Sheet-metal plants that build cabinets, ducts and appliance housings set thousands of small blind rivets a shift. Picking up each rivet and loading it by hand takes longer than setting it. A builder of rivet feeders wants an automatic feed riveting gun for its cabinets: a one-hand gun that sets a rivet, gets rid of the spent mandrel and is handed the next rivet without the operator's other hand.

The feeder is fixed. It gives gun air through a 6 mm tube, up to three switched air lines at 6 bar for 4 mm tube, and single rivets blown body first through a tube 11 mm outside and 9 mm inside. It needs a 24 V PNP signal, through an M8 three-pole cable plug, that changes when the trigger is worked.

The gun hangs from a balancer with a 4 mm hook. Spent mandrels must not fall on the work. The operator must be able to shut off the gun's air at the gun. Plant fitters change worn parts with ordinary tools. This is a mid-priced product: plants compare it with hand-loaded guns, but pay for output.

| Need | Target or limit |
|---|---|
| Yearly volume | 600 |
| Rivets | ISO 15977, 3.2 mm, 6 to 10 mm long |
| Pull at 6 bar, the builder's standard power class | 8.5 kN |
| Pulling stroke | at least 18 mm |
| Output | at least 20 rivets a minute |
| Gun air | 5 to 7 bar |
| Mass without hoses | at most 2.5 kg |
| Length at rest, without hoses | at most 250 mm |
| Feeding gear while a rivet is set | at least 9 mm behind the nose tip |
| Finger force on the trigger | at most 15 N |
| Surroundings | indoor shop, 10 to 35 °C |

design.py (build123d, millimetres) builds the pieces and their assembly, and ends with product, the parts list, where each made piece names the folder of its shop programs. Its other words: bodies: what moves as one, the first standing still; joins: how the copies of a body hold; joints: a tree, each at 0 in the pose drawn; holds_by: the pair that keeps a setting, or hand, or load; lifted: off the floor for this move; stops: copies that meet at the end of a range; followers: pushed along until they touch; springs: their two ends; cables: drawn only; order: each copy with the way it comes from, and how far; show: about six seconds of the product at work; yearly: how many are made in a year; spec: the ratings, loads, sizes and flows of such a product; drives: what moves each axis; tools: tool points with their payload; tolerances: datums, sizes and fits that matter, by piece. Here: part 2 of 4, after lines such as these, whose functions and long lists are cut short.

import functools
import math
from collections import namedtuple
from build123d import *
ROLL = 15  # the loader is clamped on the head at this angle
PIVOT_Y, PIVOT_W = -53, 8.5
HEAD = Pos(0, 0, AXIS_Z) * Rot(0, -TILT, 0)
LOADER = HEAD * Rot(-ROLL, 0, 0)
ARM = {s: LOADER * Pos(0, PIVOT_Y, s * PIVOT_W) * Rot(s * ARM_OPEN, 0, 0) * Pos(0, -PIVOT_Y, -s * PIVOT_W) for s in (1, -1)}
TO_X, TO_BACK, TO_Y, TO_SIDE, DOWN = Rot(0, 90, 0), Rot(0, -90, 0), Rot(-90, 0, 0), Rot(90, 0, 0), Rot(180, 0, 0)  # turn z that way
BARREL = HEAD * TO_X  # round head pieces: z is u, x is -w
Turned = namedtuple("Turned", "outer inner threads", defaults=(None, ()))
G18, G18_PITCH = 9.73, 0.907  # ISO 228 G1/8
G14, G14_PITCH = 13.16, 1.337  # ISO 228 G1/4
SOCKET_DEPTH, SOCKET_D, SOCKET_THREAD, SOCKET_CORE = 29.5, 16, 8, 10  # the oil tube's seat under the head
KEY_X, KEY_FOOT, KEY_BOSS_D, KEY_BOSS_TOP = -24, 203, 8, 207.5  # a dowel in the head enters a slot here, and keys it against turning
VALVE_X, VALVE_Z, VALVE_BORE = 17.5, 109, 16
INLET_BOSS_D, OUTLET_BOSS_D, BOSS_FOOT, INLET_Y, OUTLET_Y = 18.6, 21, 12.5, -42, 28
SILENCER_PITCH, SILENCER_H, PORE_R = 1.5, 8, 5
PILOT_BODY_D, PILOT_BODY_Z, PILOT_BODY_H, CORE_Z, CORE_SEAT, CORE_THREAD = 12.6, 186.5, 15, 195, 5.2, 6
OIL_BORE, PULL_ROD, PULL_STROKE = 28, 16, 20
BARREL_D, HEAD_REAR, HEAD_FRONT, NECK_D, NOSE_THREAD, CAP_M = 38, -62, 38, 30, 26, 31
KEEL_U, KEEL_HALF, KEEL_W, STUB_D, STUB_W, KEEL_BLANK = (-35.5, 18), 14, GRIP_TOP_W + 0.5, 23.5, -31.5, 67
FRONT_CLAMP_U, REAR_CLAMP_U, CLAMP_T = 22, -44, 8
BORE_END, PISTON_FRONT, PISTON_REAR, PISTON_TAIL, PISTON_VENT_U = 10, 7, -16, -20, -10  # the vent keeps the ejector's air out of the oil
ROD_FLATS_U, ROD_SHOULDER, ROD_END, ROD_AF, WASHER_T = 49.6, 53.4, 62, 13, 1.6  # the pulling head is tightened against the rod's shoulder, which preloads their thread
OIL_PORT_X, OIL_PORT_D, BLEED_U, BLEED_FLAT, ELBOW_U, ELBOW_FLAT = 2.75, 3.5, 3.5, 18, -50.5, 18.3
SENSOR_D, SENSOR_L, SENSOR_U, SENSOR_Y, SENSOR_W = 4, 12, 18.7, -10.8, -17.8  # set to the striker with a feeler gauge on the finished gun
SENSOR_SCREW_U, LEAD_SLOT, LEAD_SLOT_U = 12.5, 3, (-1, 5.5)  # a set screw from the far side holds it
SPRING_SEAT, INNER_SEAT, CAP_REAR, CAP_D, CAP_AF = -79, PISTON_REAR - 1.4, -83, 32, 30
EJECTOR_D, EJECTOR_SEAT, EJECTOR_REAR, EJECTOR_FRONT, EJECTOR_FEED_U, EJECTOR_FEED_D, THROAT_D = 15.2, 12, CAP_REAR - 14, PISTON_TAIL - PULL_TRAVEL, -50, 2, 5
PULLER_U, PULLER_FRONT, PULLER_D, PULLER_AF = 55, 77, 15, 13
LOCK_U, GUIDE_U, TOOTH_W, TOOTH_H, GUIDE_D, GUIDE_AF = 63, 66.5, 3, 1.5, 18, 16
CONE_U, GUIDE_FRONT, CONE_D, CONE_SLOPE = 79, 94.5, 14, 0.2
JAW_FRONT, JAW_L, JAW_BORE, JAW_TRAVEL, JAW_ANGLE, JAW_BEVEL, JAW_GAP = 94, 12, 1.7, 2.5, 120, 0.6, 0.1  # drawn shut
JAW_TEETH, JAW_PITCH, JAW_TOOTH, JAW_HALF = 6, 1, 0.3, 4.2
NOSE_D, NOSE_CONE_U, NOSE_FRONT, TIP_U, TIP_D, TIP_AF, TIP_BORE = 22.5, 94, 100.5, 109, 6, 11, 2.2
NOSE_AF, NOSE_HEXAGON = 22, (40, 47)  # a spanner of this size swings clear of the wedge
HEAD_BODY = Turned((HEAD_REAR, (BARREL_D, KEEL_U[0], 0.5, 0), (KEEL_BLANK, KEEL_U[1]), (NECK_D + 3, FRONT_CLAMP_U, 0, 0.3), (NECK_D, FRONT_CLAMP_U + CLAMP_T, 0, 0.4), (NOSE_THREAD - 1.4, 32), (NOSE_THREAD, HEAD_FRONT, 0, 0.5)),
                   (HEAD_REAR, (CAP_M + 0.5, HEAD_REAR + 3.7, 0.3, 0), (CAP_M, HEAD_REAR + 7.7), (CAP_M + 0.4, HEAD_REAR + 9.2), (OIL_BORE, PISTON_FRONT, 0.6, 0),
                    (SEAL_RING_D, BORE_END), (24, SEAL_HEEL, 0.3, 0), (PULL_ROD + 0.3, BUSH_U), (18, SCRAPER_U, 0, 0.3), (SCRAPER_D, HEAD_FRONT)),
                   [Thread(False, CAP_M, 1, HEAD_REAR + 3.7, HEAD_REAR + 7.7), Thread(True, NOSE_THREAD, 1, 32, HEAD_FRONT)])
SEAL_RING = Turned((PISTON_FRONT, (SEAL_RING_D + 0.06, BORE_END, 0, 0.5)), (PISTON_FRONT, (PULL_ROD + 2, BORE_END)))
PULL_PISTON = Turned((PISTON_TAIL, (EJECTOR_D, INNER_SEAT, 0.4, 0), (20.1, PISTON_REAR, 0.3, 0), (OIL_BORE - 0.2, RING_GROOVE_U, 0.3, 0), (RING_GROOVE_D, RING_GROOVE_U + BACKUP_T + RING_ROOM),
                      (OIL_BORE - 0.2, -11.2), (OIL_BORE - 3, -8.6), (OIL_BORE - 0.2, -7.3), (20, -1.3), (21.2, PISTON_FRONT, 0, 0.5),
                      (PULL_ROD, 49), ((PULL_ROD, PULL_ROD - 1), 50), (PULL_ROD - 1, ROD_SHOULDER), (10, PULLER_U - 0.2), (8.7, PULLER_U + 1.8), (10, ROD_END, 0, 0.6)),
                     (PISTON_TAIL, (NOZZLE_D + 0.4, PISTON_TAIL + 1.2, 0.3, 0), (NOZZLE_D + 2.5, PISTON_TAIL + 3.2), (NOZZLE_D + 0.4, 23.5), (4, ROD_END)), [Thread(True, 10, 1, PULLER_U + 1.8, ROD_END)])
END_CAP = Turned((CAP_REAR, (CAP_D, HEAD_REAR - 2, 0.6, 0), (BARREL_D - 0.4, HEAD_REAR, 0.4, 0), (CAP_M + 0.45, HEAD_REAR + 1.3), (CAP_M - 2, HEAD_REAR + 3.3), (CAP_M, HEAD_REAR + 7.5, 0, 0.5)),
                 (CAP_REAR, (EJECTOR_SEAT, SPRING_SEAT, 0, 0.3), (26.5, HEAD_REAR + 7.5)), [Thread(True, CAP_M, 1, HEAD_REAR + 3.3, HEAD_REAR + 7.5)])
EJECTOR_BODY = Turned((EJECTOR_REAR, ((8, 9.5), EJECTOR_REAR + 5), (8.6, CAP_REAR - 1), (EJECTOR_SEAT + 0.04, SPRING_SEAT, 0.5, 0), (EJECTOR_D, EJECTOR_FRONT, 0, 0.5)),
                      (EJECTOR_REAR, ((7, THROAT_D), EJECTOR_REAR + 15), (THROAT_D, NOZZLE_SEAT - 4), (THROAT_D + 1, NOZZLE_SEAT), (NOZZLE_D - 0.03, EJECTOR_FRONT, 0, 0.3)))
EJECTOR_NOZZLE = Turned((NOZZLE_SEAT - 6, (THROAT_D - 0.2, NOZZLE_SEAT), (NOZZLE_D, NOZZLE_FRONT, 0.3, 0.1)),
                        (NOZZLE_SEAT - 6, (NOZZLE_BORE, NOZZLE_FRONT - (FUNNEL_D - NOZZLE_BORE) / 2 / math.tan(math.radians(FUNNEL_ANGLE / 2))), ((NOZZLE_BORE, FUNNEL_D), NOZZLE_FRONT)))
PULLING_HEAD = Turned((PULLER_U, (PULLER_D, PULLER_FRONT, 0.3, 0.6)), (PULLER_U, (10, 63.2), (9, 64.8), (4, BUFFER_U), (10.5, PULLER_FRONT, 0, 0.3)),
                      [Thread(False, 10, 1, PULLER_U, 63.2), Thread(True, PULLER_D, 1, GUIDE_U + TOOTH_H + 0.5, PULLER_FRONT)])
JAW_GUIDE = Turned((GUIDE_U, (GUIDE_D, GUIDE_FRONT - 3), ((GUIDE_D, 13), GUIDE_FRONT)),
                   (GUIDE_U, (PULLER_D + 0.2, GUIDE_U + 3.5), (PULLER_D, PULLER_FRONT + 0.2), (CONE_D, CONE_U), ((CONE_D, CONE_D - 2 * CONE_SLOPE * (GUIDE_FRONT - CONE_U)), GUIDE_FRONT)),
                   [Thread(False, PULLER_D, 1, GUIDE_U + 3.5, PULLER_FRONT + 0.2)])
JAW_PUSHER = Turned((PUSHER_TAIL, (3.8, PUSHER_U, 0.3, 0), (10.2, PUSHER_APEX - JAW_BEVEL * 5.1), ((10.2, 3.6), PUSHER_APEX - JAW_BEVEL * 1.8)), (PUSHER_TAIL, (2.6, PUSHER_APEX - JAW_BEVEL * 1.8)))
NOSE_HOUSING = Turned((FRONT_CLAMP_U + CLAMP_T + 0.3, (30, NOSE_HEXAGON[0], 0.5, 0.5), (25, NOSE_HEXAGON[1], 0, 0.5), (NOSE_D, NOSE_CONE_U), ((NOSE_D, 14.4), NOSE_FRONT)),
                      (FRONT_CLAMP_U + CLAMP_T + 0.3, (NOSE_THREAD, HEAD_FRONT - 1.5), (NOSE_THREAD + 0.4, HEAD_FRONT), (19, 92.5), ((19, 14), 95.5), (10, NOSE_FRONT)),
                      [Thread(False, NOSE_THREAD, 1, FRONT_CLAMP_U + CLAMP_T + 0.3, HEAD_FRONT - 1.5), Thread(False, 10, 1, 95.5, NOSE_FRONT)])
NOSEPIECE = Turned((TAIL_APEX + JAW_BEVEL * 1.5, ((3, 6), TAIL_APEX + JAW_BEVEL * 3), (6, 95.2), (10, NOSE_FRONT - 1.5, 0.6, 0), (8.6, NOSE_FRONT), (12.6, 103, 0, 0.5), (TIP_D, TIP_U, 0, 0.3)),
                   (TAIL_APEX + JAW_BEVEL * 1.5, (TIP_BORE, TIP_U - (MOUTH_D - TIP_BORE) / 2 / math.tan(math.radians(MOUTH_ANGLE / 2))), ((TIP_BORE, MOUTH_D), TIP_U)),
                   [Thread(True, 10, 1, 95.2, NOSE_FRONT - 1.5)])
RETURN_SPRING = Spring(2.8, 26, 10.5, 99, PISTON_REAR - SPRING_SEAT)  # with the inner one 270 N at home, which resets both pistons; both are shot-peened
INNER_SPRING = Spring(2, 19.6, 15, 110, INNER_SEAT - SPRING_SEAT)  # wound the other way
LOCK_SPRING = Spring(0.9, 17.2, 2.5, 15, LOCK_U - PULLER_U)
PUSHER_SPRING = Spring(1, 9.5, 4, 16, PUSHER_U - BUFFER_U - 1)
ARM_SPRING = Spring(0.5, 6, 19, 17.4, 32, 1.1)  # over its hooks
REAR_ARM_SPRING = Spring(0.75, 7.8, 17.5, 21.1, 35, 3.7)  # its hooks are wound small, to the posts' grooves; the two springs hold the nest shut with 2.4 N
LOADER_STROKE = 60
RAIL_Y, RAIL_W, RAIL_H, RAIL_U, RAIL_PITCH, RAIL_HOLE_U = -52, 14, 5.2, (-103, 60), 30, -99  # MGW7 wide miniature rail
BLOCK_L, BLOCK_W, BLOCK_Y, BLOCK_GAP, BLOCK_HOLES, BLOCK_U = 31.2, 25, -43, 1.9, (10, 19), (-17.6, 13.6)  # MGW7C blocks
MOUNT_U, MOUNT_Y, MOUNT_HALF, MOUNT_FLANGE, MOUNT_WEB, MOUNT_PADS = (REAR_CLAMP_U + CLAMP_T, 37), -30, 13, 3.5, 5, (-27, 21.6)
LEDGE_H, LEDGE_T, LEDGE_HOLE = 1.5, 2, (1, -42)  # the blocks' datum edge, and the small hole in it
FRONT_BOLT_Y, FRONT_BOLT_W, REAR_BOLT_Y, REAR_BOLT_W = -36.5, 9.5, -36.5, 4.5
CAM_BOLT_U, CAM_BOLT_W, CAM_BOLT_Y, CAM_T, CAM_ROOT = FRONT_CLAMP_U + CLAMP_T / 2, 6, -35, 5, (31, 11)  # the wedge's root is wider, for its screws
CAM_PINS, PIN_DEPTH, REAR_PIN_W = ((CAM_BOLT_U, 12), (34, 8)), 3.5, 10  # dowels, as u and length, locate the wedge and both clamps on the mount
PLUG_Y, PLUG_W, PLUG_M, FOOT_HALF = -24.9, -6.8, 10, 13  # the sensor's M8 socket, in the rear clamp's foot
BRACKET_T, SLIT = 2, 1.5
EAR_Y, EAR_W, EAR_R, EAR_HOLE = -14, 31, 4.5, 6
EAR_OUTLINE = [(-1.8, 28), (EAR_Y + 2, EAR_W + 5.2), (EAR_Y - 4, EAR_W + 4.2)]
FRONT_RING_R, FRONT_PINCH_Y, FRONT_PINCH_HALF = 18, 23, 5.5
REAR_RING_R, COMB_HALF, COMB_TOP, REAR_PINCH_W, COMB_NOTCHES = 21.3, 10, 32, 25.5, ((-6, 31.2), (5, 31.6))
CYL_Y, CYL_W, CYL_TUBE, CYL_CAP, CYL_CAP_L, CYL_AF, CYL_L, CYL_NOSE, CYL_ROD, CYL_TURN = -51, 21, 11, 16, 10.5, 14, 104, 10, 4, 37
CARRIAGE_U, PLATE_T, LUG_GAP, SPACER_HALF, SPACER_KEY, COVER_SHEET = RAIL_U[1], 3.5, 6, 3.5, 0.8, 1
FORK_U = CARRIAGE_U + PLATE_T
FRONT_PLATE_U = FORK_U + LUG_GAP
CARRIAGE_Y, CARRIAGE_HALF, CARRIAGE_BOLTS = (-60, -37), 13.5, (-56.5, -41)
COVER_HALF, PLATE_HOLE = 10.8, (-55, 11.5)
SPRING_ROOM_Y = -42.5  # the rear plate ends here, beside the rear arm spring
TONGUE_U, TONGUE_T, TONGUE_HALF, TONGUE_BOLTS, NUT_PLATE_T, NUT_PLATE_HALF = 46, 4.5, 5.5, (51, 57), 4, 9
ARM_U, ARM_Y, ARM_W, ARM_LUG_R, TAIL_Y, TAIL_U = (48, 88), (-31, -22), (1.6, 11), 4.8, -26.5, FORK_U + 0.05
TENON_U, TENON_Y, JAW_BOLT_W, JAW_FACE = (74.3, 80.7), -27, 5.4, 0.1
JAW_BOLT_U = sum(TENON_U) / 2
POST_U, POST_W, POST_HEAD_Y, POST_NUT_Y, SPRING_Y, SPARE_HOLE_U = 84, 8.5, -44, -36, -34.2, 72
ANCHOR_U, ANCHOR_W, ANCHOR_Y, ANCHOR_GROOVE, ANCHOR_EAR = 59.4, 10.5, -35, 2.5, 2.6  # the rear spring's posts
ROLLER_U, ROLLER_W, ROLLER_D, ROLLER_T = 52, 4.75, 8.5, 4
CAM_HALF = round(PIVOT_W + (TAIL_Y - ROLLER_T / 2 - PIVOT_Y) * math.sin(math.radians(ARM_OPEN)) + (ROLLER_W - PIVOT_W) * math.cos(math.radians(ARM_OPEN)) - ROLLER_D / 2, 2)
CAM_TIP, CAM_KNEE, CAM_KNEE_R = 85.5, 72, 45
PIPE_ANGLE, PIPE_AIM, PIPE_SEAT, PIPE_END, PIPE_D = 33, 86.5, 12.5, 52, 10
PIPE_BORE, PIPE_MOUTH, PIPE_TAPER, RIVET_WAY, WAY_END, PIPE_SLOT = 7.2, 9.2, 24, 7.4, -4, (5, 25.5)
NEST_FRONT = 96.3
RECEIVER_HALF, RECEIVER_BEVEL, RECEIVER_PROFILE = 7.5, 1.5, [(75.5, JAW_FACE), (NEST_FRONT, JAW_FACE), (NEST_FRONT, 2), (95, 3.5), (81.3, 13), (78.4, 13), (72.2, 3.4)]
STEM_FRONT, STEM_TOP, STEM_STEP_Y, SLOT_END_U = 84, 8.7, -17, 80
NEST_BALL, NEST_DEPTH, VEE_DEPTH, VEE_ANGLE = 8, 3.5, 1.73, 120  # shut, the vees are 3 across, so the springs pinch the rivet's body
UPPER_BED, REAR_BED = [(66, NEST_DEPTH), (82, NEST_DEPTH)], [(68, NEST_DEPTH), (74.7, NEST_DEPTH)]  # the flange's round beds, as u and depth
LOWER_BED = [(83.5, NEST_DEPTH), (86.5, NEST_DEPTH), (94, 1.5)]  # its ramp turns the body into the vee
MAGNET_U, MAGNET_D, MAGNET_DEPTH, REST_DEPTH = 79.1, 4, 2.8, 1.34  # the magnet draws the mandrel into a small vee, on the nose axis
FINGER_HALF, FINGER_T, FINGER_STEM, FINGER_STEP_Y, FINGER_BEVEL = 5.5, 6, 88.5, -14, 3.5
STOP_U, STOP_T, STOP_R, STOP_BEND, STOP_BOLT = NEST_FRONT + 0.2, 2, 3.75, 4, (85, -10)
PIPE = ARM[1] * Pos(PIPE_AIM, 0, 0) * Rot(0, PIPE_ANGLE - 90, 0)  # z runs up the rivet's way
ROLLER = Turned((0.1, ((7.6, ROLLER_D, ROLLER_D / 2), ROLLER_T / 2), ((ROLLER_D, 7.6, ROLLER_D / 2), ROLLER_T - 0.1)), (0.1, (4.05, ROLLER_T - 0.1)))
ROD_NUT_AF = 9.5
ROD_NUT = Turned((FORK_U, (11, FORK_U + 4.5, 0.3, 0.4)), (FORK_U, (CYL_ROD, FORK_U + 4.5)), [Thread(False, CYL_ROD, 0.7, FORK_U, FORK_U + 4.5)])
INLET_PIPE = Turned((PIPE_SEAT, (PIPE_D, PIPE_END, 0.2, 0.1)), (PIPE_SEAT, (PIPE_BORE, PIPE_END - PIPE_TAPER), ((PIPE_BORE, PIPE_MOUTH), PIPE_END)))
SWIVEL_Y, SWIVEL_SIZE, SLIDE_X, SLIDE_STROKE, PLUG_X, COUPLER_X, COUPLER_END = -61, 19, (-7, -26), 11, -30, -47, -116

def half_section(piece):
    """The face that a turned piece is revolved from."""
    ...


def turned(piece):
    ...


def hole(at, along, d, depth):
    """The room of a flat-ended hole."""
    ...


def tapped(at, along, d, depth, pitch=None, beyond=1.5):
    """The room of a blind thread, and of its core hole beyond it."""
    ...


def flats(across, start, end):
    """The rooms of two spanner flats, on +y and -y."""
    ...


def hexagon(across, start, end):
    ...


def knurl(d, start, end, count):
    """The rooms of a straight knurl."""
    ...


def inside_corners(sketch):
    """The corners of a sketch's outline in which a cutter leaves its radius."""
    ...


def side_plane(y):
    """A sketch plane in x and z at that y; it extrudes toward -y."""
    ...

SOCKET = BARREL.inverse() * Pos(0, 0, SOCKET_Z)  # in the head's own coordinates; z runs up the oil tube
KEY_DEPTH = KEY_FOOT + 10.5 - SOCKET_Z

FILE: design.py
def make_head():
    rear, front = KEEL_U
    with BuildPart() as keel:
        with BuildSketch(Plane.XY.offset(HEAD_REAR)) as section:
            Circle(BARREL_D / 2)
            Rectangle(-KEEL_W, 2 * KEEL_HALF, align=(Align.MIN, Align.CENTER))
            fillet(inside_corners(section.sketch_local), 8.2)
        extrude(amount=HEAD_FRONT - HEAD_REAR)
        add(hole((-KEEL_W, 0, SOCKET.position.Z), (1, 0, 0), STUB_D, KEEL_W - STUB_W))
    with BuildPart() as head:
        revolve(half_section(HEAD_BODY), Axis.Z)
        add(keel.part, mode=Mode.INTERSECT)
        add(SOCKET * hole((0, 0, 0), (0, 0, -1), STUB_D + 2, 4.5), mode=Mode.SUBTRACT)
        add(SOCKET * tapped((0, 0, 0), (0, 0, 1), SOCKET_D, SOCKET_THREAD, 1, SOCKET_CORE - SOCKET_THREAD), mode=Mode.SUBTRACT)
        add(SOCKET * hole((OIL_PORT_X, 0, 0), (0, 0, 1), OIL_PORT_D, 20), mode=Mode.SUBTRACT)
        add(SOCKET * hole((KEY_X, 0, 0), (0, 0, 1), 2.97, KEY_DEPTH), mode=Mode.SUBTRACT)
        for u, seat, d, face in ((BLEED_U, BLEED_FLAT, 6, 12), (ELBOW_U, ELBOW_FLAT, 5, 12)):
            add(hole((-seat, 0, u), (-1, 0, 0), face, 3), mode=Mode.SUBTRACT)
            add(hole((-seat, 0, u), (1, 0, 0), d, 7), mode=Mode.SUBTRACT)
        add(hole((-SENSOR_W, SENSOR_Y, front), (0, 0, -1), SENSOR_D + 0.1, SENSOR_L), mode=Mode.SUBTRACT)  # the sensor's seat
        with BuildSketch(side_plane(SENSOR_Y + LEAD_SLOT / 2)):  # its lead leaves sideways
            with Locations((-SENSOR_W, sum(LEAD_SLOT_U) / 2)):
                SlotCenterToCenter(LEAD_SLOT_U[1] - LEAD_SLOT_U[0], LEAD_SLOT, rotation=90)
        extrude(amount=8, mode=Mode.SUBTRACT)
        add([hole((-SENSOR_W, y, SENSOR_SCREW_U), (0, 1, 0), d, 30) for y, d in ((SENSOR_Y, 3), (SENSOR_Y + 8, 3.3))], mode=Mode.SUBTRACT)
    return head.part


def make_seal_ring():
    return turned(SEAL_RING)


def make_pull_piston():
    with BuildPart() as piston:
        revolve(half_section(PULL_PISTON), Axis.Z)
        add(flats(ROD_AF, ROD_FLATS_U, ROD_SHOULDER), mode=Mode.SUBTRACT)
        add(hole((0, 0, PISTON_VENT_U), (1, 0, 0), 1.2, OIL_BORE), mode=Mode.SUBTRACT)
    return piston.part


def make_end_cap():
    with BuildPart() as cap:
        revolve(half_section(END_CAP), Axis.Z)
        add(flats(CAP_AF, CAP_REAR, HEAD_REAR - 2), mode=Mode.SUBTRACT)
    return cap.part


def make_ejector_body():
    with BuildPart() as body:
        revolve(half_section(EJECTOR_BODY), Axis.Z)
        add(hole((0, -EJECTOR_D, EJECTOR_FEED_U), (0, 1, 0), EJECTOR_FEED_D, 2 * EJECTOR_D), mode=Mode.SUBTRACT)
    return body.part


def make_ejector_nozzle():
    return turned(EJECTOR_NOZZLE)


def make_pulling_head():
    with BuildPart() as head:
        revolve(half_section(PULLING_HEAD), Axis.Z)
        add(flats(PULLER_AF, PULLER_U, GUIDE_U + 0.5), mode=Mode.SUBTRACT)  # the lock slides on these
    return head.part


def make_guide_lock():
    with BuildPart() as lock:
        with BuildSketch(Plane.XY.offset(LOCK_U)):
            Circle(GUIDE_D / 2)
        extrude(amount=GUIDE_U - LOCK_U)
        with BuildSketch(Plane.XY.offset(GUIDE_U)):  # two teeth
            Circle(GUIDE_D / 2)
            Rectangle(2 * GUIDE_D, TOOTH_W - 0.2, mode=Mode.INTERSECT)
        extrude(amount=TOOTH_H - 0.2)
        with BuildSketch(Plane.XY.offset(LOCK_U)):
            Circle(PULLER_D / 2 + 0.1)
            Rectangle(2 * GUIDE_D, PULLER_AF + 0.2, mode=Mode.INTERSECT)
        extrude(amount=10, mode=Mode.SUBTRACT)
    return lock.part


def make_jaw_guide():
    with BuildPart() as guide:
        revolve(half_section(JAW_GUIDE), Axis.Z)
        add(flats(GUIDE_AF, CONE_U + 3, GUIDE_FRONT), mode=Mode.SUBTRACT)
        with Locations((0, 0, GUIDE_U)):
            Box(2 * GUIDE_D, TOOTH_W, 2 * TOOTH_H, mode=Mode.SUBTRACT)
    return guide.part


def cone_radius(u):
    return CONE_D / 2 - CONE_SLOPE * (u - CONE_U)


def make_jaw():
    """One of a bought set of three; the jaw guide's cone is bored to suit."""
    rear = JAW_FRONT - JAW_L
    first = rear + 3.6
    with BuildPart() as jaw:  # it lies on +x
        with BuildSketch(Plane.XZ):
            r = JAW_BORE / 2
            teeth = [p for k in range(JAW_TEETH) for p in ((r + JAW_TOOTH, first + k * JAW_PITCH), (r, first + (k + 0.25) * JAW_PITCH))]
            Polygon((cone_radius(rear), rear), (cone_radius(JAW_FRONT), JAW_FRONT), (r + JAW_TOOTH, JAW_FRONT), (r + JAW_TOOTH, first + JAW_TEETH * JAW_PITCH), *teeth[::-1], (r + JAW_TOOTH, rear), align=None)
        revolve(axis=Axis.Z)
        with BuildSketch(Plane.XY.offset(rear)):
            tip, half = JAW_GAP / math.sin(math.radians(JAW_ANGLE / 2)), math.tan(math.radians(JAW_ANGLE / 2))
            Polygon((tip, 0), (tip + 10, -10 * half), (tip + 10, 10 * half), align=None)
        extrude(amount=JAW_L, mode=Mode.INTERSECT)
        with BuildSketch(Plane.XZ):  # the bevels on which nosepiece and pusher spread the jaws
            a, b = cone_radius(rear), cone_radius(JAW_FRONT)
            Polygon((0, rear + JAW_BEVEL * a), (9, rear + JAW_BEVEL * (a - 9)), (9, JAW_FRONT - JAW_BEVEL * (b - 9)), (0, JAW_FRONT - JAW_BEVEL * b), align=None)
        extrude(amount=JAW_HALF, both=True, mode=Mode.INTERSECT)
    return jaw.part


def make_jaw_pusher():
    return turned(JAW_PUSHER)


def make_nose_housing():
    with BuildPart() as nose:
        revolve(half_section(NOSE_HOUSING), Axis.Z)
        add([Rot(0, 0, turn) * flat for turn in (0, 60, 120) for flat in flats(NOSE_AF, *NOSE_HEXAGON)], mode=Mode.SUBTRACT)
    return nose.part


def make_nosepiece():
    with BuildPart() as piece:
        revolve(half_section(NOSEPIECE), Axis.Z)
        add(hexagon(TIP_AF, GUIDE_U, TIP_U), mode=Mode.INTERSECT)
    return piece.part


def sleeve(inside, outside, length):
    with BuildPart() as ring:
        with BuildSketch():
            Circle(outside / 2)
            Circle(inside / 2, mode=Mode.SUBTRACT)
        extrude(amount=length)
    return ring.part


def coil(spring):
    return sleeve(spring.outer - 2 * spring.wire, spring.outer, spring.fitted)


def make_return_spring():
    return coil(RETURN_SPRING)


def make_inner_return_spring():
    return coil(INNER_SPRING)


def make_lock_spring():
    return coil(LOCK_SPRING)


def make_pusher_spring():
    return coil(PUSHER_SPRING)


def make_arm_spring():
    return coil(ARM_SPRING)


def make_rear_arm_spring():
    return coil(REAR_ARM_SPRING)


# ================================================================ loader
def make_front_clamp():
    foot = MOUNT_Y + CAM_T
    with BuildPart() as clamp:
        with BuildSketch(Plane.YZ.offset(FRONT_CLAMP_U)) as outline:
            Circle(FRONT_RING_R)
            Polygon((foot, -CAM_ROOT[1]), (0, -CAM_ROOT[1]), (0, 12), *EAR_OUTLINE, (foot, CAM_ROOT[1]), align=None)
            Rectangle(FRONT_PINCH_Y + 4, 2 * FRONT_PINCH_HALF, align=(Align.MIN, Align.CENTER))
            fillet(inside_corners(outline.sketch_local), 2.6)
            fillet([v for v in outline.sketch_local.vertices() if v.Y > EAR_W - 4], EAR_R - 0.5)
            Circle(NECK_D / 2 + 0.02, mode=Mode.SUBTRACT)
            with Locations((EAR_Y, EAR_W)):  # for the balancer's hook
                Circle(EAR_HOLE / 2, mode=Mode.SUBTRACT)
            Rectangle(40, SLIT, align=(Align.MIN, Align.CENTER), mode=Mode.SUBTRACT)
        extrude(amount=CLAMP_T)
        add([tapped((CAM_BOLT_U, foot, s * CAM_BOLT_W), (0, 1, 0), 4, 7) for s in (1, -1)], mode=Mode.SUBTRACT)
        add(hole((CAM_BOLT_U, foot, 0), (0, 1, 0), 3.03, PIN_DEPTH + 1), mode=Mode.SUBTRACT)
        add([hole((CAM_BOLT_U, FRONT_PINCH_Y, 0), (0, 0, s), d, FRONT_PINCH_HALF) for s, d in ((1, 3.4), (-1, 3))], mode=Mode.SUBTRACT)
    return clamp.part


def leaning(y, w):
    """A place on the loader, in the head's y and w."""
    return tuple(Vector(y, w).rotate(Axis.Z, -ROLL))[:2]


REAR_BOLTS, REAR_PINS = ([leaning(REAR_BOLT_Y, s * w) for s in (1, -1)] for w in (REAR_BOLT_W, REAR_PIN_W))


def make_rear_clamp():
    middle = REAR_CLAMP_U + CLAMP_T / 2
    with BuildPart() as clamp:  # square to the head; its foot leans with the loader
        with BuildSketch(Plane.YZ.offset(REAR_CLAMP_U)) as outline:
            Circle(REAR_RING_R)
            with Locations((0, COMB_TOP / 2)):
                RectangleRounded(2 * COMB_HALF, COMB_TOP, 1.5)
            with Locations(Rot(0, 0, -ROLL) * Pos(REAR_BOLT_Y / 2 - 2, 0)):
                RectangleRounded(4 - REAR_BOLT_Y, 2 * FOOT_HALF, 3)
            fillet(inside_corners(outline.sketch_local), 2.6)
            Circle(BARREL_D / 2 + 0.02, mode=Mode.SUBTRACT)
            with Locations(*COMB_NOTCHES):  # two notches in its top
                Circle(2, mode=Mode.SUBTRACT)
            with Locations(*REAR_BOLTS):
                Circle(2.25, mode=Mode.SUBTRACT)
            with Locations(*REAR_PINS):
                Circle(3.03 / 2, mode=Mode.SUBTRACT)
            with Locations(leaning(PLUG_Y, PLUG_W)):
                Circle(PLUG_M / 2, mode=Mode.SUBTRACT)
            Rectangle(SLIT, 40, align=(Align.CENTER, Align.MIN), mode=Mode.SUBTRACT)
        extrude(amount=CLAMP_T)
        add([hole((middle, 0, REAR_PINCH_W), (0, s, 0), d, COMB_HALF) for s, d in ((1, 3.4), (-1, 3))], mode=Mode.SUBTRACT)
    return clamp.part


BLOCK_BOLTS = [(u + a * BLOCK_HOLES[0] / 2, b * BLOCK_HOLES[1] / 2) for u in BLOCK_U for a in (1, -1) for b in (1, -1)]


def make_mount():
    rear, front = MOUNT_U
    with BuildPart() as mount:
        with BuildSketch(side_plane(MOUNT_Y)):
            with Locations(((rear + front) / 2, 0)):
                Rectangle(front - rear, 2 * MOUNT_HALF)
        extrude(amount=MOUNT_Y - BLOCK_Y)
        with BuildSketch(side_plane(MOUNT_Y)):  # two bays for the blocks' screws
            with Locations(*[(sum(MOUNT_PADS) / 2, s * (MOUNT_WEB + 10)) for s in (1, -1)]):
                RectangleRounded(MOUNT_PADS[1] - MOUNT_PADS[0], 20, 3.2)
        extrude(amount=MOUNT_Y - BLOCK_Y - MOUNT_FLANGE, mode=Mode.SUBTRACT)
        with Locations((rear, BLOCK_Y - LEDGE_H, BLOCK_W / 2)):  # the blocks are pushed against this ledge as their screws are tightened
            Box(front - rear, LEDGE_H + MOUNT_FLANGE, LEDGE_T, align=(Align.MIN,) * 3)
        add(hole((*LEDGE_HOLE, BLOCK_W / 2 + LEDGE_T), (0, 0, -1), 2.5, 1.5), mode=Mode.SUBTRACT)
        add([hole((u, MOUNT_Y, 0), (0, -1, 0), 2.97, PIN_DEPTH + 0.5) for u, _ in CAM_PINS], mode=Mode.SUBTRACT)
        add([hole((u, BLOCK_Y, w), (0, 1, 0), 3.4, MOUNT_FLANGE) for u, w in BLOCK_BOLTS], mode=Mode.SUBTRACT)
        for s in (1, -1):
            with Locations(Location((CAM_BOLT_U, BLOCK_Y, s * CAM_BOLT_W), (90, 0, 0))):
                CounterBoreHole(2.25, 3.75, CAM_BOLT_Y - BLOCK_Y)
            add(tapped((front, FRONT_BOLT_Y, s * FRONT_BOLT_W), (-1, 0, 0), 3, 5, beyond=1), mode=Mode.SUBTRACT)
            add(tapped((rear, REAR_BOLT_Y, s * REAR_BOLT_W), (1, 0, 0), 4, 7.2, beyond=1.1), mode=Mode.SUBTRACT)
            add(hole((rear, REAR_BOLT_Y, s * REAR_PIN_W), (1, 0, 0), 2.97, 6), mode=Mode.SUBTRACT)
    return mount.part

def make_wedge_cam():
    with BuildPart() as cam:
        with BuildSketch(side_plane(MOUNT_Y + CAM_T)) as outline:
            flank = [(FRONT_CLAMP_U, CAM_ROOT[1]), CAM_ROOT, (MOUNT_U[1], CAM_HALF), (CAM_KNEE, CAM_HALF)]
            Polygon(*[(u, -w) for u, w in flank], (CAM_TIP + 0.5, 0), *flank[::-1], align=None)
            fillet(inside_corners(outline.sketch_local), 5)
            fillet(outline.vertices().group_by(Axis.X)[-2], CAM_KNEE_R)
            fillet(outline.vertices().group_by(Axis.X)[-1], 0.6)
            with Locations(*[(CAM_BOLT_U, s * CAM_BOLT_W) for s in (1, -1)]):
                Circle(2.15, mode=Mode.SUBTRACT)
            with Locations(*[(u, 0) for u, _ in CAM_PINS]):
                Circle(3.03 / 2, mode=Mode.SUBTRACT)
        extrude(amount=CAM_T)
    return cam.part


def make_front_bracket():
    with BuildPart() as bracket:  # flat: x is y, y is w
        with BuildSketch() as outline:
            Polygon((-62, -5), (-61, -8.5), (-48.5, -13.5), (MOUNT_Y - 0.3, -13.5), (MOUNT_Y - 0.3, 13.5), (CYL_Y + 3, CYL_W + 9), (CYL_Y - 7.5, CYL_W + 6), align=None)
            fillet(outline.vertices().sort_by(Axis.Y)[-2:], 6)
            with Locations((CYL_Y, CYL_W)):
                Circle(CYL_NOSE / 2 + 0.15, mode=Mode.SUBTRACT)
            with Locations((RAIL_Y + RAIL_H / 2, 0)):
                RectangleRounded(RAIL_H + 1.6, RAIL_W + 1.6, 1, mode=Mode.SUBTRACT)
            with Locations(*[(FRONT_BOLT_Y, s * FRONT_BOLT_W) for s in (1, -1)]):
                Circle(1.7, mode=Mode.SUBTRACT)
        extrude(amount=BRACKET_T)
    return bracket.part


def make_rear_bracket():
    with BuildPart() as bracket:  # flat: x is y, y is w
        with BuildSketch():
            Polygon((-63, -4), (-62, -8), (-50, -13), (MOUNT_Y, -13), (MOUNT_Y, 13), (CYL_Y + 8, CYL_W - 4), (CYL_Y + 8, CYL_W + 2), (CYL_Y - 4, CYL_W + 4.5), (CYL_Y - 7.7, CYL_W + 4.5), align=None)
            with Locations((CYL_Y, CYL_W + 10)):  # the cylinder's cradle
                SlotCenterToCenter(20, CYL_TUBE + 0.4, rotation=90, mode=Mode.SUBTRACT)
            Polygon((-53, -7.8), (-49.5, -9.6), (-44, -9.6), (-40.5, -7.8), (-40.5, 7.8), (-44, 9.6), (-49.5, 9.6), (-53, 7.8), align=None, mode=Mode.SUBTRACT)
            with Locations(*[(REAR_BOLT_Y, s * REAR_BOLT_W) for s in (1, -1)]):
                Circle(2.25, mode=Mode.SUBTRACT)
            with Locations((PLUG_Y, PLUG_W)):  # clear of the socket's flange
                Circle(7, mode=Mode.SUBTRACT)
        extrude(amount=BRACKET_T)
    return bracket.part


def plate_corners(less=0):
    """The outline that the carriage's plates share, from the lower outer corner round to the upper one."""
    outer, inner, half = CARRIAGE_Y[0] + less, CARRIAGE_Y[1] - less, CARRIAGE_HALF - less
    return [(outer, 4 - half), (outer + 3.5, -half), (inner - 8.5, -half), (inner, 6.5 - half), (inner, half - 6.5), (inner - 8.5, half), (outer + 3.5, half), (outer, half - 4)]


def make_carriage():
    outer, inner = CARRIAGE_Y
    with BuildPart() as carriage:
        with BuildSketch(Plane.YZ.offset(CARRIAGE_U)) as outline:  # the plate, and the lug for the cylinder's rod
            Polygon(*plate_corners()[:5], (CYL_Y + 7, 12.5), (CYL_Y + 7, CYL_W + 1), (CYL_Y + 4, CYL_W + 5), (CYL_Y - 3.5, CYL_W + 5), (outer, CYL_W - 1), align=None)
            fillet(inside_corners(outline.sketch_local), 4.5)
            with Locations((SPRING_ROOM_Y, 0)):
                Rectangle(10, 40, align=(Align.MIN, Align.CENTER), mode=Mode.SUBTRACT)
        extrude(amount=PLATE_T)
        with BuildSketch(Plane.YZ.offset(FORK_U)):  # the spacer, which stops the arms
            with Locations(((outer + inner) / 2, 0)):
                Rectangle(inner - outer, 2 * SPACER_HALF)
        extrude(amount=LUG_GAP + SPACER_KEY)
        with BuildSketch(side_plane(RAIL_Y)) as tongue:  # the rail lies on it and butts on the plate, which squares it
            Polygon((TONGUE_U, -TONGUE_HALF), (CARRIAGE_U, -TONGUE_HALF), (CARRIAGE_U, TONGUE_HALF), (TONGUE_U, TONGUE_HALF), align=None)
            chamfer(tongue.vertices().group_by(Axis.X)[0], 3)
        extrude(amount=TONGUE_T)
        add([hole((u, RAIL_Y, 0), (0, -1, 0), 3.2, TONGUE_T) for u in TONGUE_BOLTS], mode=Mode.SUBTRACT)
        add([hole((CARRIAGE_U, PIVOT_Y, s * PIVOT_W), (1, 0, 0), 2.97, PLATE_T) for s in (1, -1)], mode=Mode.SUBTRACT)
        add([tapped((FRONT_PLATE_U + SPACER_KEY, y, 0), (-1, 0, 0), 2.5, 5.3, beyond=1.2) for y in CARRIAGE_BOLTS], mode=Mode.SUBTRACT)
        add(hole((CARRIAGE_U, CYL_Y, CYL_W), (1, 0, 0), CYL_ROD + 0.5, PLATE_T), mode=Mode.SUBTRACT)
    return carriage.part


def make_carriage_plate():
    with BuildPart() as plate:
        with BuildSketch(Plane.YZ.offset(FRONT_PLATE_U)):
            Polygon(*plate_corners(), align=None)
            with Locations(*[(PIVOT_Y, s * PIVOT_W) for s in (1, -1)]):
                Circle(3.03 / 2, mode=Mode.SUBTRACT)
            with Locations(*[(y, 0) for y in CARRIAGE_BOLTS]):
                Circle(1.45, mode=Mode.SUBTRACT)
        extrude(amount=PLATE_T)
        with Locations((FRONT_PLATE_U, PIVOT_Y, 0)):  # it keys on the spacer
            Box(2 * SPACER_KEY, 60, 2 * SPACER_HALF + 0.06, mode=Mode.SUBTRACT)
        add([hole((FRONT_PLATE_U + PLATE_T, PLATE_HOLE[0], s * PLATE_HOLE[1]), (-1, 0, 0), 1.5, 1.5) for s in (1, -1)], mode=Mode.SUBTRACT)
    return plate.part


def make_carriage_cover():
    with BuildPart() as cover:  # flat: x is y, y is w; it keeps the arms' pins in
        with BuildSketch():
            Polygon(*plate_corners(0.6), align=None)
            Rectangle(200, 2 * COVER_HALF, mode=Mode.INTERSECT)
            with Locations(*[(y, 0) for y in CARRIAGE_BOLTS]):
                Circle(1.45, mode=Mode.SUBTRACT)
        extrude(amount=COVER_SHEET)
    return cover.part


def make_nut_plate():
    with BuildPart() as plate:  # flat: x is u, y is w
        with BuildSketch() as outline:
            Polygon((TONGUE_U, -NUT_PLATE_HALF), (CARRIAGE_U - 0.3, -NUT_PLATE_HALF), (CARRIAGE_U - 0.3, NUT_PLATE_HALF), (TONGUE_U, NUT_PLATE_HALF), align=None)
            fillet(outline.vertices().group_by(Axis.X)[0], 6)
            with Locations(*[(u, 0) for u in TONGUE_BOLTS]):
                Circle(1.5, mode=Mode.SUBTRACT)
        extrude(amount=NUT_PLATE_T)
    return plate.part


def make_upper_arm():
    (rear, front), (outer, inner), (low, high) = ARM_U, ARM_Y, ARM_W
    with BuildPart() as arm:  # drawn shut
        with BuildSketch(Plane.XY.offset(low)):
            Polygon((rear, TAIL_Y), (TAIL_U, TAIL_Y), (TAIL_U, outer), (front, outer), (front, inner), (TENON_U[1] + 0.03, inner), (TENON_U[1] + 0.03, TENON_Y),
                    (TENON_U[0] - 0.03, TENON_Y), (TENON_U[0] - 0.03, inner), (rear, inner), align=None)
        extrude(amount=high - low)
        chamfer(arm.edges().filter_by(Axis.Y).group_by(Axis.X)[0].sort_by(Axis.Z)[0], 2)  # clears the wedge
        with BuildSketch(side_plane(inner)) as ear:  # for the rear spring's post
            with Locations(((rear + TAIL_U) / 2, high)):
                Rectangle(TAIL_U - rear, 4, align=(Align.CENTER, Align.MAX))
            with Locations((ANCHOR_U, ANCHOR_W)):
                Circle(ANCHOR_EAR)
            fillet(inside_corners(ear.sketch_local), 1.6)
        extrude(amount=inner - TAIL_Y)
        with BuildSketch(Plane.YZ.offset(TAIL_U)) as lug:
            Polygon((CARRIAGE_Y[0], PIVOT_W - 2.2), (PIVOT_Y, PIVOT_W - 2.2), (PIVOT_Y + 9, SPACER_HALF), (outer, SPACER_HALF), (outer, high), (PIVOT_Y, high), (CARRIAGE_Y[0], PIVOT_W + 0.5), align=None)
            with Locations((PIVOT_Y, PIVOT_W)):
                Circle(ARM_LUG_R)
            fillet(inside_corners(lug.sketch_local), 2.6)
            with Locations((PIVOT_Y, PIVOT_W)):
                Circle(3.03 / 2, mode=Mode.SUBTRACT)
        extrude(amount=LUG_GAP - 0.1)
        for u, w, d in ((ROLLER_U, ROLLER_W, 3), (JAW_BOLT_U, JAW_BOLT_W, 4.3), (POST_U, POST_W, 3), (ANCHOR_U, ANCHOR_W, 3), (SPARE_HOLE_U, POST_W, 2.5)):
            add(hole((u, outer, w), (0, 1, 0), d, inner - outer), mode=Mode.SUBTRACT)
    return arm.part


def make_lower_arm():
    with BuildPart() as arm:
        add(mirror(make_upper_arm(), Plane.XY, mode=Mode.PRIVATE))
    return arm.part


def bed(side, path):
    """The room of a round bed for the rivet's flange."""
    centres = [Vector(u, 0, side * (depth - NEST_BALL / 2)) for u, depth in path]
    with BuildPart() as room:
        for a, b in zip(centres, centres[1:]):
            with BuildSketch(Plane((a + b) / 2, x_dir=b - a, z_dir=(0, 1, 0))):
                SlotCenterToCenter((b - a).length, NEST_BALL)
                Rectangle(60, NEST_BALL, align=(Align.CENTER, Align.MIN), mode=Mode.INTERSECT)
            revolve(axis=Axis(a, b - a))
    return room.part


def vee(rear, front, depth, angle):
    """The room of a vee in either half of the nest."""
    half = depth * math.tan(math.radians(angle / 2))
    with BuildPart() as room:
        with BuildSketch(Plane.YZ.offset(rear)):
            Polygon((-half, 0), (0, -depth), (half, 0), (0, depth), align=None)
        extrude(amount=front - rear)
    return room.part


def make_receiver():
    way = ARM[1].inverse() * PIPE
    with BuildPart() as receiver:
        with BuildSketch(Plane.XZ):
            Polygon(*RECEIVER_PROFILE, align=None)
        extrude(amount=RECEIVER_HALF, both=True)
        with BuildSketch() as plan:  # its bevelled front corners
            Rectangle(NEST_FRONT, 2 * RECEIVER_HALF, align=(Align.MIN, Align.CENTER))
            chamfer(plan.vertices().group_by(Axis.X)[-1], RECEIVER_BEVEL)
        extrude(amount=20, mode=Mode.INTERSECT)
        with BuildSketch(Plane.YZ.offset(TENON_U[0])):  # the stem
            Polygon((ARM_Y[1], JAW_FACE), (-RECEIVER_HALF, JAW_FACE), (-RECEIVER_HALF, STEM_TOP), (STEM_STEP_Y + ARM_W[1] - STEM_TOP, STEM_TOP), (STEM_STEP_Y, ARM_W[1]), (ARM_Y[1], ARM_W[1]), align=None)
        extrude(amount=STEM_FRONT - TENON_U[0])
        with Locations((JAW_BOLT_U, ARM_Y[1], JAW_FACE)):  # the tenon
            Box(TENON_U[1] - TENON_U[0], ARM_Y[1] - TENON_Y - 0.1, ARM_W[1] - JAW_FACE, align=(Align.CENTER, Align.MAX, Align.MIN))
        add(tapped((JAW_BOLT_U, TENON_Y, JAW_BOLT_W), (0, 1, 0), 4, 7.5), mode=Mode.SUBTRACT)
        add(bed(1, UPPER_BED), mode=Mode.SUBTRACT)
        add(vee(UPPER_BED[1][0], STOP_U, VEE_DEPTH, VEE_ANGLE), mode=Mode.SUBTRACT)
        add(way * hole((0, 0, WAY_END), (0, 0, 1), RIVET_WAY, 25), mode=Mode.SUBTRACT)
        add(way * hole((0, 0, PIPE_SEAT), (0, 0, 1), PIPE_D + 0.1, 5), mode=Mode.SUBTRACT)
        with BuildSketch():  # the mandrel swings down through this slot
            with Locations((SLOT_END_U, 0)):
                SlotOverall(20, PIPE_SLOT[0], align=(Align.MAX, Align.CENTER))
        extrude(amount=6, mode=Mode.SUBTRACT)
    return receiver.part


def make_lower_finger():
    with BuildPart() as finger:
        with BuildSketch(Plane.XY.offset(-JAW_FACE)) as outline:
            Polygon((TENON_U[0], TENON_Y + 0.1), (TENON_U[1], TENON_Y + 0.1), (TENON_U[1], ARM_Y[1]), (FINGER_STEM, ARM_Y[1]), (FINGER_STEM, -FINGER_HALF), (NEST_FRONT, -FINGER_HALF),
                    (NEST_FRONT, FINGER_HALF), (TENON_U[0], FINGER_HALF), align=None)
            fillet([v for v in inside_corners(outline.sketch_local) if v.X > STEM_FRONT], 2.6)
        extrude(amount=JAW_FACE - ARM_W[1])
        with Locations((0, FINGER_STEP_Y, -FINGER_T)):  # the step that holds the rivet stop square
            Box(300, 30, 10, align=(Align.CENTER, Align.MIN, Align.MAX), mode=Mode.SUBTRACT)
        chamfer(finger.edges().filter_by(Axis.Y).group_by(Axis.X)[-1].sort_by(Axis.Z)[0], FINGER_BEVEL)  # clear of the stop's bend
        add(tapped((JAW_BOLT_U, TENON_Y, -JAW_BOLT_W), (0, 1, 0), 4, 7.5), mode=Mode.SUBTRACT)
        add([bed(-1, REAR_BED), bed(-1, LOWER_BED)], mode=Mode.SUBTRACT)
        add([vee(REAR_BED[1][0], LOWER_BED[0][0], REST_DEPTH, 90), vee(LOWER_BED[1][0], STOP_U, VEE_DEPTH, VEE_ANGLE)], mode=Mode.SUBTRACT)
        add(hole((*STOP_BOLT, 0), (0, 0, -1), 3, FINGER_T), mode=Mode.SUBTRACT)
        add(hole((MAGNET_U, 0, -FINGER_T), (0, 0, 1), MAGNET_D + 0.1, MAGNET_DEPTH), mode=Mode.SUBTRACT)  # the magnet's seat
    return finger.part


def make_rivet_stop():
    under, bend = -FINGER_T - STOP_T, STOP_U - STOP_BEND
    with BuildPart() as stop:
        with BuildSketch(Plane.XY.offset(under)) as foot:
            Polygon((STOP_BOLT[0] - 3.5, FINGER_STEP_Y + 0.2), (STOP_BOLT[0] + 3.5, FINGER_STEP_Y + 0.2), (STOP_BOLT[0] + 3.5, -STOP_R), (bend, -STOP_R), (bend, STOP_R), (STOP_BOLT[0] - 3.5, STOP_R), align=None)
            fillet(inside_corners(foot.sketch_local), 1)
            with Locations(STOP_BOLT):
                Circle(1.7, mode=Mode.SUBTRACT)
        extrude(amount=STOP_T)
        with BuildSketch(Plane.XZ):  # the bend
            with Locations((bend, STOP_BEND - FINGER_T)):
                Circle(STOP_BEND + STOP_T)
                Circle(STOP_BEND, mode=Mode.SUBTRACT)
                Rectangle(10, 10, align=(Align.MIN, Align.MAX), mode=Mode.INTERSECT)
        extrude(amount=STOP_R, both=True)
        with BuildSketch(Plane.YZ.offset(STOP_U)):  # the round end, on the nose axis
            Circle(STOP_R)
            Rectangle(2 * STOP_R, 2 * STOP_R, align=(Align.CENTER, Align.MIN), mode=Mode.INTERSECT)
            Rectangle(2 * STOP_R, FINGER_T - STOP_BEND, align=(Align.CENTER, Align.MAX))
        extrude(amount=STOP_T)
    return stop.part


def make_roller():
    return turned(ROLLER)


def make_rod_nut():
    with BuildPart() as nut:
        revolve(half_section(ROD_NUT), Axis.Z)
        add(flats(ROD_NUT_AF, FORK_U, FORK_U + 5), mode=Mode.SUBTRACT)
    return nut.part


def make_inlet_pipe():
    with BuildPart() as pipe:
        revolve(half_section(INLET_PIPE), Axis.Z)
        with BuildSketch(Plane.YZ):  # the mandrel swings down through this slot
            with Locations((0, PIPE_SEAT)):
                SlotOverall(2 * PIPE_SLOT[1], PIPE_SLOT[0], rotation=90)
        extrude(amount=-PIPE_D, mode=Mode.SUBTRACT)
    return pipe.part


# ================================================================ bought parts
def cap_screw(d, length):
    """ISO 4762."""
    head, key = {2.5: (4.5, 2), 3: (5.5, 2.5), 4: (7, 3)}[d]
    with BuildPart() as screw:
        revolve(half_section(Turned((-length, (d, 0, 0.12 * d, 0), (head, d, 0, 0.09 * d)))), Axis.Z)
        add(hexagon(key, 0.45 * d, d), mode=Mode.SUBTRACT)
    return screw.part


def countersunk_screw(d, length):
    """ISO 10642."""
    with BuildPart() as screw:
        revolve(half_section(Turned((-length, (d, -0.62 * d, 0.1 * d, 0), ((d, 2.24 * d), 0)))), Axis.Z)
        add(hexagon(d - 2, -0.44 * d, 0), mode=Mode.SUBTRACT)
    return screw.part


def make_bleed_screw():
    """ISO 7380 M6 x 6."""
    with BuildPart() as screw:
        revolve(half_section(Turned((-6, (6, 0, 0.6, 0), (10.5, 0.5), ((10.5, 4.6, 6), 3.3)))), Axis.Z)
        add(hexagon(3.9, 1.3, 3.3), mode=Mode.SUBTRACT)
    return screw.part


def make_striker_screw():
    """ISO 7045 M2.5 x 10."""
    with BuildPart() as screw:
        revolve(half_section(Turned((-10, (2.5, 0, 0.3, 0), (5, 0.9), ((5, 2.9, 2), 2.1)))), Axis.Z)
        with Locations((0, 0, 2.1)):
            Box(2.6, 0.6, 2.4, mode=Mode.SUBTRACT)
            Box(0.6, 2.6, 2.4, mode=Mode.SUBTRACT)
    return screw.part


def make_roller_screw():
    """A shoulder screw, 4 x 4 with an M3 thread."""
    with BuildPart() as screw:
        revolve(half_section(Turned((-4, (3, -0.8, 0.3, 0), (2.2, 0), (4, ROLLER_T), (7, ROLLER_T + 3, 0, 0.3)))), Axis.Z)
        add(hexagon(2, ROLLER_T + 1.5, ROLLER_T + 3), mode=Mode.SUBTRACT)
    return screw.part


def hex_nut(d, across, height):
    with BuildPart() as nut:
        edge = 0.06 * across
        revolve(half_section(Turned((0, ((across, 1.16 * across), edge), (1.16 * across, height - edge), ((1.16 * across, across), height)), (0, (d, height)))), Axis.Z)
        add(hexagon(across + 0.001, 0, height), mode=Mode.INTERSECT)
    return nut.part


def make_post_nut():
    """ISO 10511 M3."""
    with BuildPart() as nut:
        add(hex_nut(3, 5.5, 2.4))
        revolve(half_section(Turned((2.4, (5.2, 4, 0, 0.4)), (2.4, (3, 4)))), Axis.Z)
    return nut.part


def dowel(d, length):
    return turned(Turned((0, (d, length, 0.1 * d, 0.1 * d))))


def make_spring_anchor():
    """A grooved post for an extension spring, 4 x 10.5 with an M3 thread."""
    groove = TAIL_Y - ANCHOR_Y
    with BuildPart() as post:
        revolve(half_section(Turned((-4, (3, 0, 0.3, 0), (4, groove - 0.5), (ANCHOR_GROOVE, groove + 0.5), (4, groove + 2, 0, 0.3)))), Axis.Z)
        with Locations((0, 0, groove + 2)):
            Box(4, 0.6, 1.6, mode=Mode.SUBTRACT)
    return post.part


def make_sensor_screw():
    """ISO 4026 M3 x 6."""
    with BuildPart() as screw:
        revolve(half_section(Turned((-6, (3, 0, 0.36, 0)))), Axis.Z)
        add(hexagon(1.5, -2.3, 0), mode=Mode.SUBTRACT)
    return screw.part


def make_sensor_socket():
    """IEC 61076-2-104, M8 A, 3 poles; shell, insert and solder cups are drawn as one"""
    return turned(Turned((-15, (4.8, -12), (PLUG_M, 0), (13, 3, 0, 0.4)), (-15, (0, -4), (8, 3))))


def make_sensor_plug():
    """Its mate; ring, pins and body are drawn as one"""
    with BuildPart() as plug:
        revolve(half_section(Turned((0, (8, 6.5, 0.4, 0), (10, 11), (12.5, 33, 0.5, 0.5), (10.9, 43, 0, 0.5)), (0, (0, 31), (5, 43)))), Axis.Z)
        add(knurl(10, 6.5, 10.5, 24), mode=Mode.SUBTRACT)
    return plug.part


def o_ring(bore, cord):
    with BuildPart() as ring:
        Torus((bore + cord) / 2, cord / 2)
    return ring.part


def u_cup(inside, outside, height):
    """A lip seal, its lips drawn free: its heel on z = 0, its lips toward +z."""
    r, w = inside / 2, (outside - inside) / 2
    with BuildPart() as seal:
        with BuildSketch(Plane.XZ):
            Polygon(*[(r + a * w, b * height) for a, b in ((0.07, 0), (0.93, 0), (0.95, 0.4), (1.08, 0.65), (1.08, 0.88), (0.95, 1), (0.7, 1), (0.5, 0.55), (0.3, 1), (0.05, 1), (-0.08, 0.88), (-0.08, 0.65), (0.05, 0.4))], align=None)
        revolve(axis=Axis.Z)
    return seal.part


def rail_section(play=0):
    half, waist = RAIL_W / 2 + play, RAIL_W / 2 - 0.6 + play
    side = [(RAIL_Y - play, half), (RAIL_Y + 2.6, half), (RAIL_Y + 3.2, waist), (RAIL_Y + 3.8, waist), (RAIL_Y + 4.4, half), (RAIL_Y + RAIL_H + play, half)]
    return [(y, -w) for y, w in side] + side[::-1]


def make_rail():
    """It is ordered cut to length, with two more holes at each end."""
    with BuildPart() as rail:
        with BuildSketch(Plane.YZ.offset(RAIL_U[0])):
            Polygon(*rail_section(), align=None)
        extrude(amount=RAIL_U[1] - RAIL_U[0])
        with Locations(*[Location((RAIL_HOLE_U + k * RAIL_PITCH, RAIL_Y + RAIL_H, 0), (-90, 0, 0)) for k in range(5)]):
            CounterBoreHole(1.75, 3, 3.2)
        add([hole((u, RAIL_Y, 0), (0, 1, 0), 3.2, RAIL_H) for u in TONGUE_BOLTS], mode=Mode.SUBTRACT)
        add([hole((RAIL_U[0] + 2, RAIL_Y, s * 4.6), (0, 1, 0), 1.5, RAIL_H) for s in (1, -1)], mode=Mode.SUBTRACT)
    return rail.part


def make_rail_block():
    depth = BLOCK_Y - RAIL_Y - BLOCK_GAP
    with BuildPart() as block:
        with Locations((0, BLOCK_Y, 0)):
            Box(BLOCK_L - 10.2, depth, BLOCK_W, align=(Align.CENTER, Align.MAX, Align.CENTER))
        with Locations((0, BLOCK_Y - 0.3, 0)):  # the end caps
            Box(BLOCK_L - 0.2, depth - 0.3, BLOCK_W - 0.6, align=(Align.CENTER, Align.MAX, Align.CENTER))
        with BuildSketch(Plane.YZ):
            Polygon(*rail_section(0.03), align=None)
        extrude(amount=BLOCK_L, both=True, mode=Mode.SUBTRACT)
        add([hole((u - BLOCK_U[0], BLOCK_Y, w), (0, -1, 0), 3, 3) for u, w in BLOCK_BOLTS[:4]], mode=Mode.SUBTRACT)
    return block.part


CYL_PORTS = (-CYL_CAP_L / 2, CYL_CAP_L / 2 - CYL_L)


def make_cylinder_body():
    """Its shoulder on z = 0, the rod toward +z, the ports toward -x."""
    rear = CYL_CAP_L - CYL_L
    with BuildPart() as body:
        revolve(half_section(Turned((-CYL_L, (CYL_CAP, rear - 1, 0.5, 0.5), (CYL_TUBE + 1.6, rear + 1), (CYL_TUBE, -CYL_CAP_L), (CYL_CAP, 0, 0.8, 0), (CYL_NOSE, 11.5, 0, 0.6)),
                                    (-CYL_L, (0, 2 - CYL_L), (4.6, rear), (10, -CYL_CAP_L), (4.6, -2), (CYL_ROD + 0.06, 11.5)))), Axis.Z)
        add([Rot(0, 0, turn) * flat for turn in (0, 90) for flat in flats(CYL_AF, -CYL_L, 0)], mode=Mode.SUBTRACT)
        add([hole((-CYL_AF / 2, 0, z), (1, 0, 0), 5, 4) + hole((0, 0, z), (-1, 0, 0), 2, 5) for z in CYL_PORTS], mode=Mode.SUBTRACT)
    return body.part


def make_cylinder_rod():
    return turned(Turned((CYL_CAP_L - CYL_L, (9.94, -CYL_CAP_L - LOADER_STROKE), (CYL_ROD, FORK_U + 3.5 - MOUNT_U[1], 0, 0.4))))


FLOW_AXIS, FLOW_REACH = 7.5, 20


def make_flow_control_stud():
    """Its seat on z = 0, with the needle, lock nut and knob."""
    with BuildPart() as stud:
        revolve(half_section(Turned((-3.5, (5, 0, 0.4, 0), (8, 2), (6.5, 12.5), (7.5, 16.5), (7.5, 18, 0, 0.4), (2.6, 21.5), (5.6, 25.5, 0.3, 0.4)), (-3.5, (2, FLOW_AXIS + 1), (0, 25.5)))), Axis.Z)
        add(hexagon(8, 12.5, 16))
        add([knurl(7.5, 16.5, 18, 20), knurl(5.6, 21.5, 25.5, 16)], mode=Mode.SUBTRACT)
        add(hole((0, 0, FLOW_AXIS), (1, 0, 0), 2, 5), mode=Mode.SUBTRACT)
    return stud.part


def elbow(bore, low, high, axis, reach):
    """The swivelling body of a fitting for a 4 mm tube, which comes from +x."""
    with BuildPart() as body:
        revolve(half_section(Turned((low, (10.4, high, 0.5, 0.8)))), Axis.Z)
        add(Pos(0, 0, axis) * TO_X * turned(Turned((0, (7.5, 6), ((7.5, 9.8), 8), (9.8, reach - 2.5, 0, 0.6), (6, reach - 1.3), (9, reach, 0, 0.3)))))
        add(hole((0, 0, low), (0, 0, 1), bore, high - low), mode=Mode.SUBTRACT)
        add(hole((0, 0, axis), (1, 0, 0), 2, reach) + hole((7, 0, axis), (1, 0, 0), 4.1, reach), mode=Mode.SUBTRACT)
    return body.part


def make_flow_control_body():
    return elbow(6.5, 2, 12.5, FLOW_AXIS, FLOW_REACH)


ELBOW_AXIS, ELBOW_REACH = 8.5, 17


def make_elbow_stud():
    with BuildPart() as stud:
        revolve(half_section(Turned((-4, (5, 0, 0.4, 0), (7.5, 3), (5, 13.5), (7, 14)), (-4, (2.5, ELBOW_AXIS + 1), (0, 14)))), Axis.Z)
        add(hexagon(8, 0, 3) - hole((0, 0, 0), (0, 0, 1), 6, 3))
        add(hole((0, 0, ELBOW_AXIS), (1, 0, 0), 2, 5), mode=Mode.SUBTRACT)
    return stud.part


def make_elbow_body():
    return elbow(5, 3, 13.5, ELBOW_AXIS, ELBOW_REACH)


def make_swivel_stud():
    """Its seat on z = 0; z points away from the grip."""
    middle = INLET_Y - SWIVEL_Y
    with BuildPart() as stud:
        revolve(half_section(Turned((-6, (G18, 0, 0.5, 0), (14, 10), (11, middle + 9), (13, middle + 12, 0, 0.8)), (-6, (6, middle + 3), (0, middle + 12)))), Axis.Z)
        add(hex_nut(12, 16, 8))
        add(hole((0, 0, middle), (-1, 0, 0), 5, 6), mode=Mode.SUBTRACT)
    return stud.part


def make_swivel_body():
    """About its bore along y; the on/off valve's stem points to -x."""
    with BuildPart() as body:
        with BuildSketch(Plane.XZ) as block:
            with Locations((-2, 0)):
                Rectangle(SWIVEL_SIZE + 4, SWIVEL_SIZE)
            fillet(block.vertices().group_by(Axis.X)[-1], 6)
            fillet(block.vertices().group_by(Axis.X)[0], 3)
        extrude(amount=9, both=True)
        chamfer(body.faces().sort_by(Axis.Y)[0].edges() + body.faces().sort_by(Axis.Y)[-1].edges(), 1.2)
        add(TO_BACK * turned(Turned((5, (11, VALVE_X - SLIDE_X[0]), (12, VALVE_X - SLIDE_X[1]), (17, VALVE_X - PLUG_X, 0.4, 0.4), (G14, VALVE_X - PLUG_X + 9, 0, 0.7)))))
        add(hole((0, -10, 0), (0, 1, 0), 11, 20), mode=Mode.SUBTRACT)
        add(hole((0, 0, 0), (-1, 0, 0), 5, 70), mode=Mode.SUBTRACT)
    return body.part


def make_slide_sleeve():
    with BuildPart() as slide:
        revolve(half_section(Turned((-SLIDE_X[0], (20, -SLIDE_X[1], 0.8, 0.8)), (-SLIDE_X[0], (12, -SLIDE_X[1])))), Axis.Z)
        add(knurl(20, -SLIDE_X[0], -SLIDE_X[1], 60), mode=Mode.SUBTRACT)
    return slide.part


def make_quick_coupling():
    with BuildPart() as coupling:  # the plug, latched in its socket; the two are drawn as one
        revolve(half_section(Turned((-PLUG_X, (15, -COUPLER_X - 1), (12, -COUPLER_X), (19, 48.5, 0.5, 0), (25, 53, 0.8, 0), (24, 54), (25, 59), (24, 60), (25, 68, 0, 1.5), (21, 76), (17, 97), (13, 100), (14.5, -COUPLER_END, 0, 1.2)),
                                    (-PLUG_X, (G14, -PLUG_X + 10), (7, 67), (13, 92), (4.5, 104), (6.1, -COUPLER_END)))), Axis.Z)
        add(Pos(0, 0, -PLUG_X) * Rot(0, 0, 15) * hex_nut(14, 16, PLUG_X - COUPLER_X - 1))
        add(Pos(0, 0, 76) * hex_nut(16, 19, 20))
        add(Pos(0, 0, 100) * hex_nut(13, 15, 11))
    return coupling.part


CORE_HEAD, CORE_PIN = 5.5, 8.45  # above the valve's seat


def make_valve_core_body():
    """Its seat on z = 0, the pin toward +z."""
    with BuildPart() as body:
        revolve(half_section(Turned((-7.5, (4, -3.5), (CORE_THREAD, 0, 0.4, 0), (6.5, CORE_HEAD)), (-7.5, (1.7, CORE_HEAD)))), Axis.Z)
        add(hexagon(7, 0, CORE_HEAD) - hole((0, 0, 0), (0, 0, 1), 5, CORE_HEAD))
    return body.part


def make_valve_core_pin():
    return turned(Turned((-4.5, (1.62, CORE_PIN - 0.5), ((1.62, 0, 0.91), CORE_PIN)), (-4.5, (0, CORE_PIN - 0.01))))


def make_silencer():
    with BuildPart() as plug:
        revolve(half_section(Turned((-SILENCER_H, (VALVE_BORE, 0, 0.9, 0.4)))), Axis.Z)
        add(hexagon(6, -4, 0), mode=Mode.SUBTRACT)
        with PolarLocations(PORE_R, 6, start_angle=30):  # the pores
            Hole(1.1)
    return plug.part


def spot(frame, x=0, y=0, z=0):
    return [round(v, 3) for v in (frame * Pos(x, y, z)).position]


def way(frame, x=0, y=0, z=0):
    return [round(v, 5) for v in (frame * Pos(x, y, z)).position - frame.position]


VALVE = Pos(VALVE_X, 0, VALVE_Z) * TO_Y
INLET = Pos(0, SWIVEL_Y, VALVE_Z) * TO_BACK
CORE = Pos(VALVE_X + CORE_SEAT, 0, CORE_Z) * TO_X
CYLINDER = LOADER * Pos(MOUNT_U[1], CYL_Y, CYL_W) * Rot(-CYL_TURN, 0, 0) * TO_X
FLOW = [CYLINDER * Pos(-CYL_AF / 2, 0, z) * TO_BACK * Rot(0, 0, turn) for z, turn in zip(CYL_PORTS, (180, 165))]
ELBOW = HEAD * Pos(ELBOW_U, 0, ELBOW_FLAT) * Rot(0, 0, 185)
SENSOR_SOCKET = LOADER * Pos(REAR_CLAMP_U, PLUG_Y, PLUG_W) * TO_BACK
ROD_LINE = LOADER * Pos(0, CYL_Y, CYL_W) * TO_X
FLAT = Plane.YZ.location  # stands a flat blank across the nose axis
JAWS = [BARREL * Rot(0, 0, k * JAW_ANGLE) for k in range(3)]
SPRING_ENDS = [spot(ARM[s], POST_U, SPRING_Y, s * (POST_W + 1.5 + ARM_SPRING.wire / 2)) for s in (1, -1)]  # the hooks lie round the posts
REAR_SPRING_ENDS = [spot(ARM[s], ANCHOR_U, ANCHOR_Y, s * (ANCHOR_W + ANCHOR_GROOVE / 2 + REAR_ARM_SPRING.wire / 2)) for s in (1, -1)]
SPRING_MIDDLE, REAR_SPRING_MIDDLE = ((LOADER.inverse() * Pos(*ends[0])).position.Y for ends in (SPRING_ENDS, REAR_SPRING_ENDS))
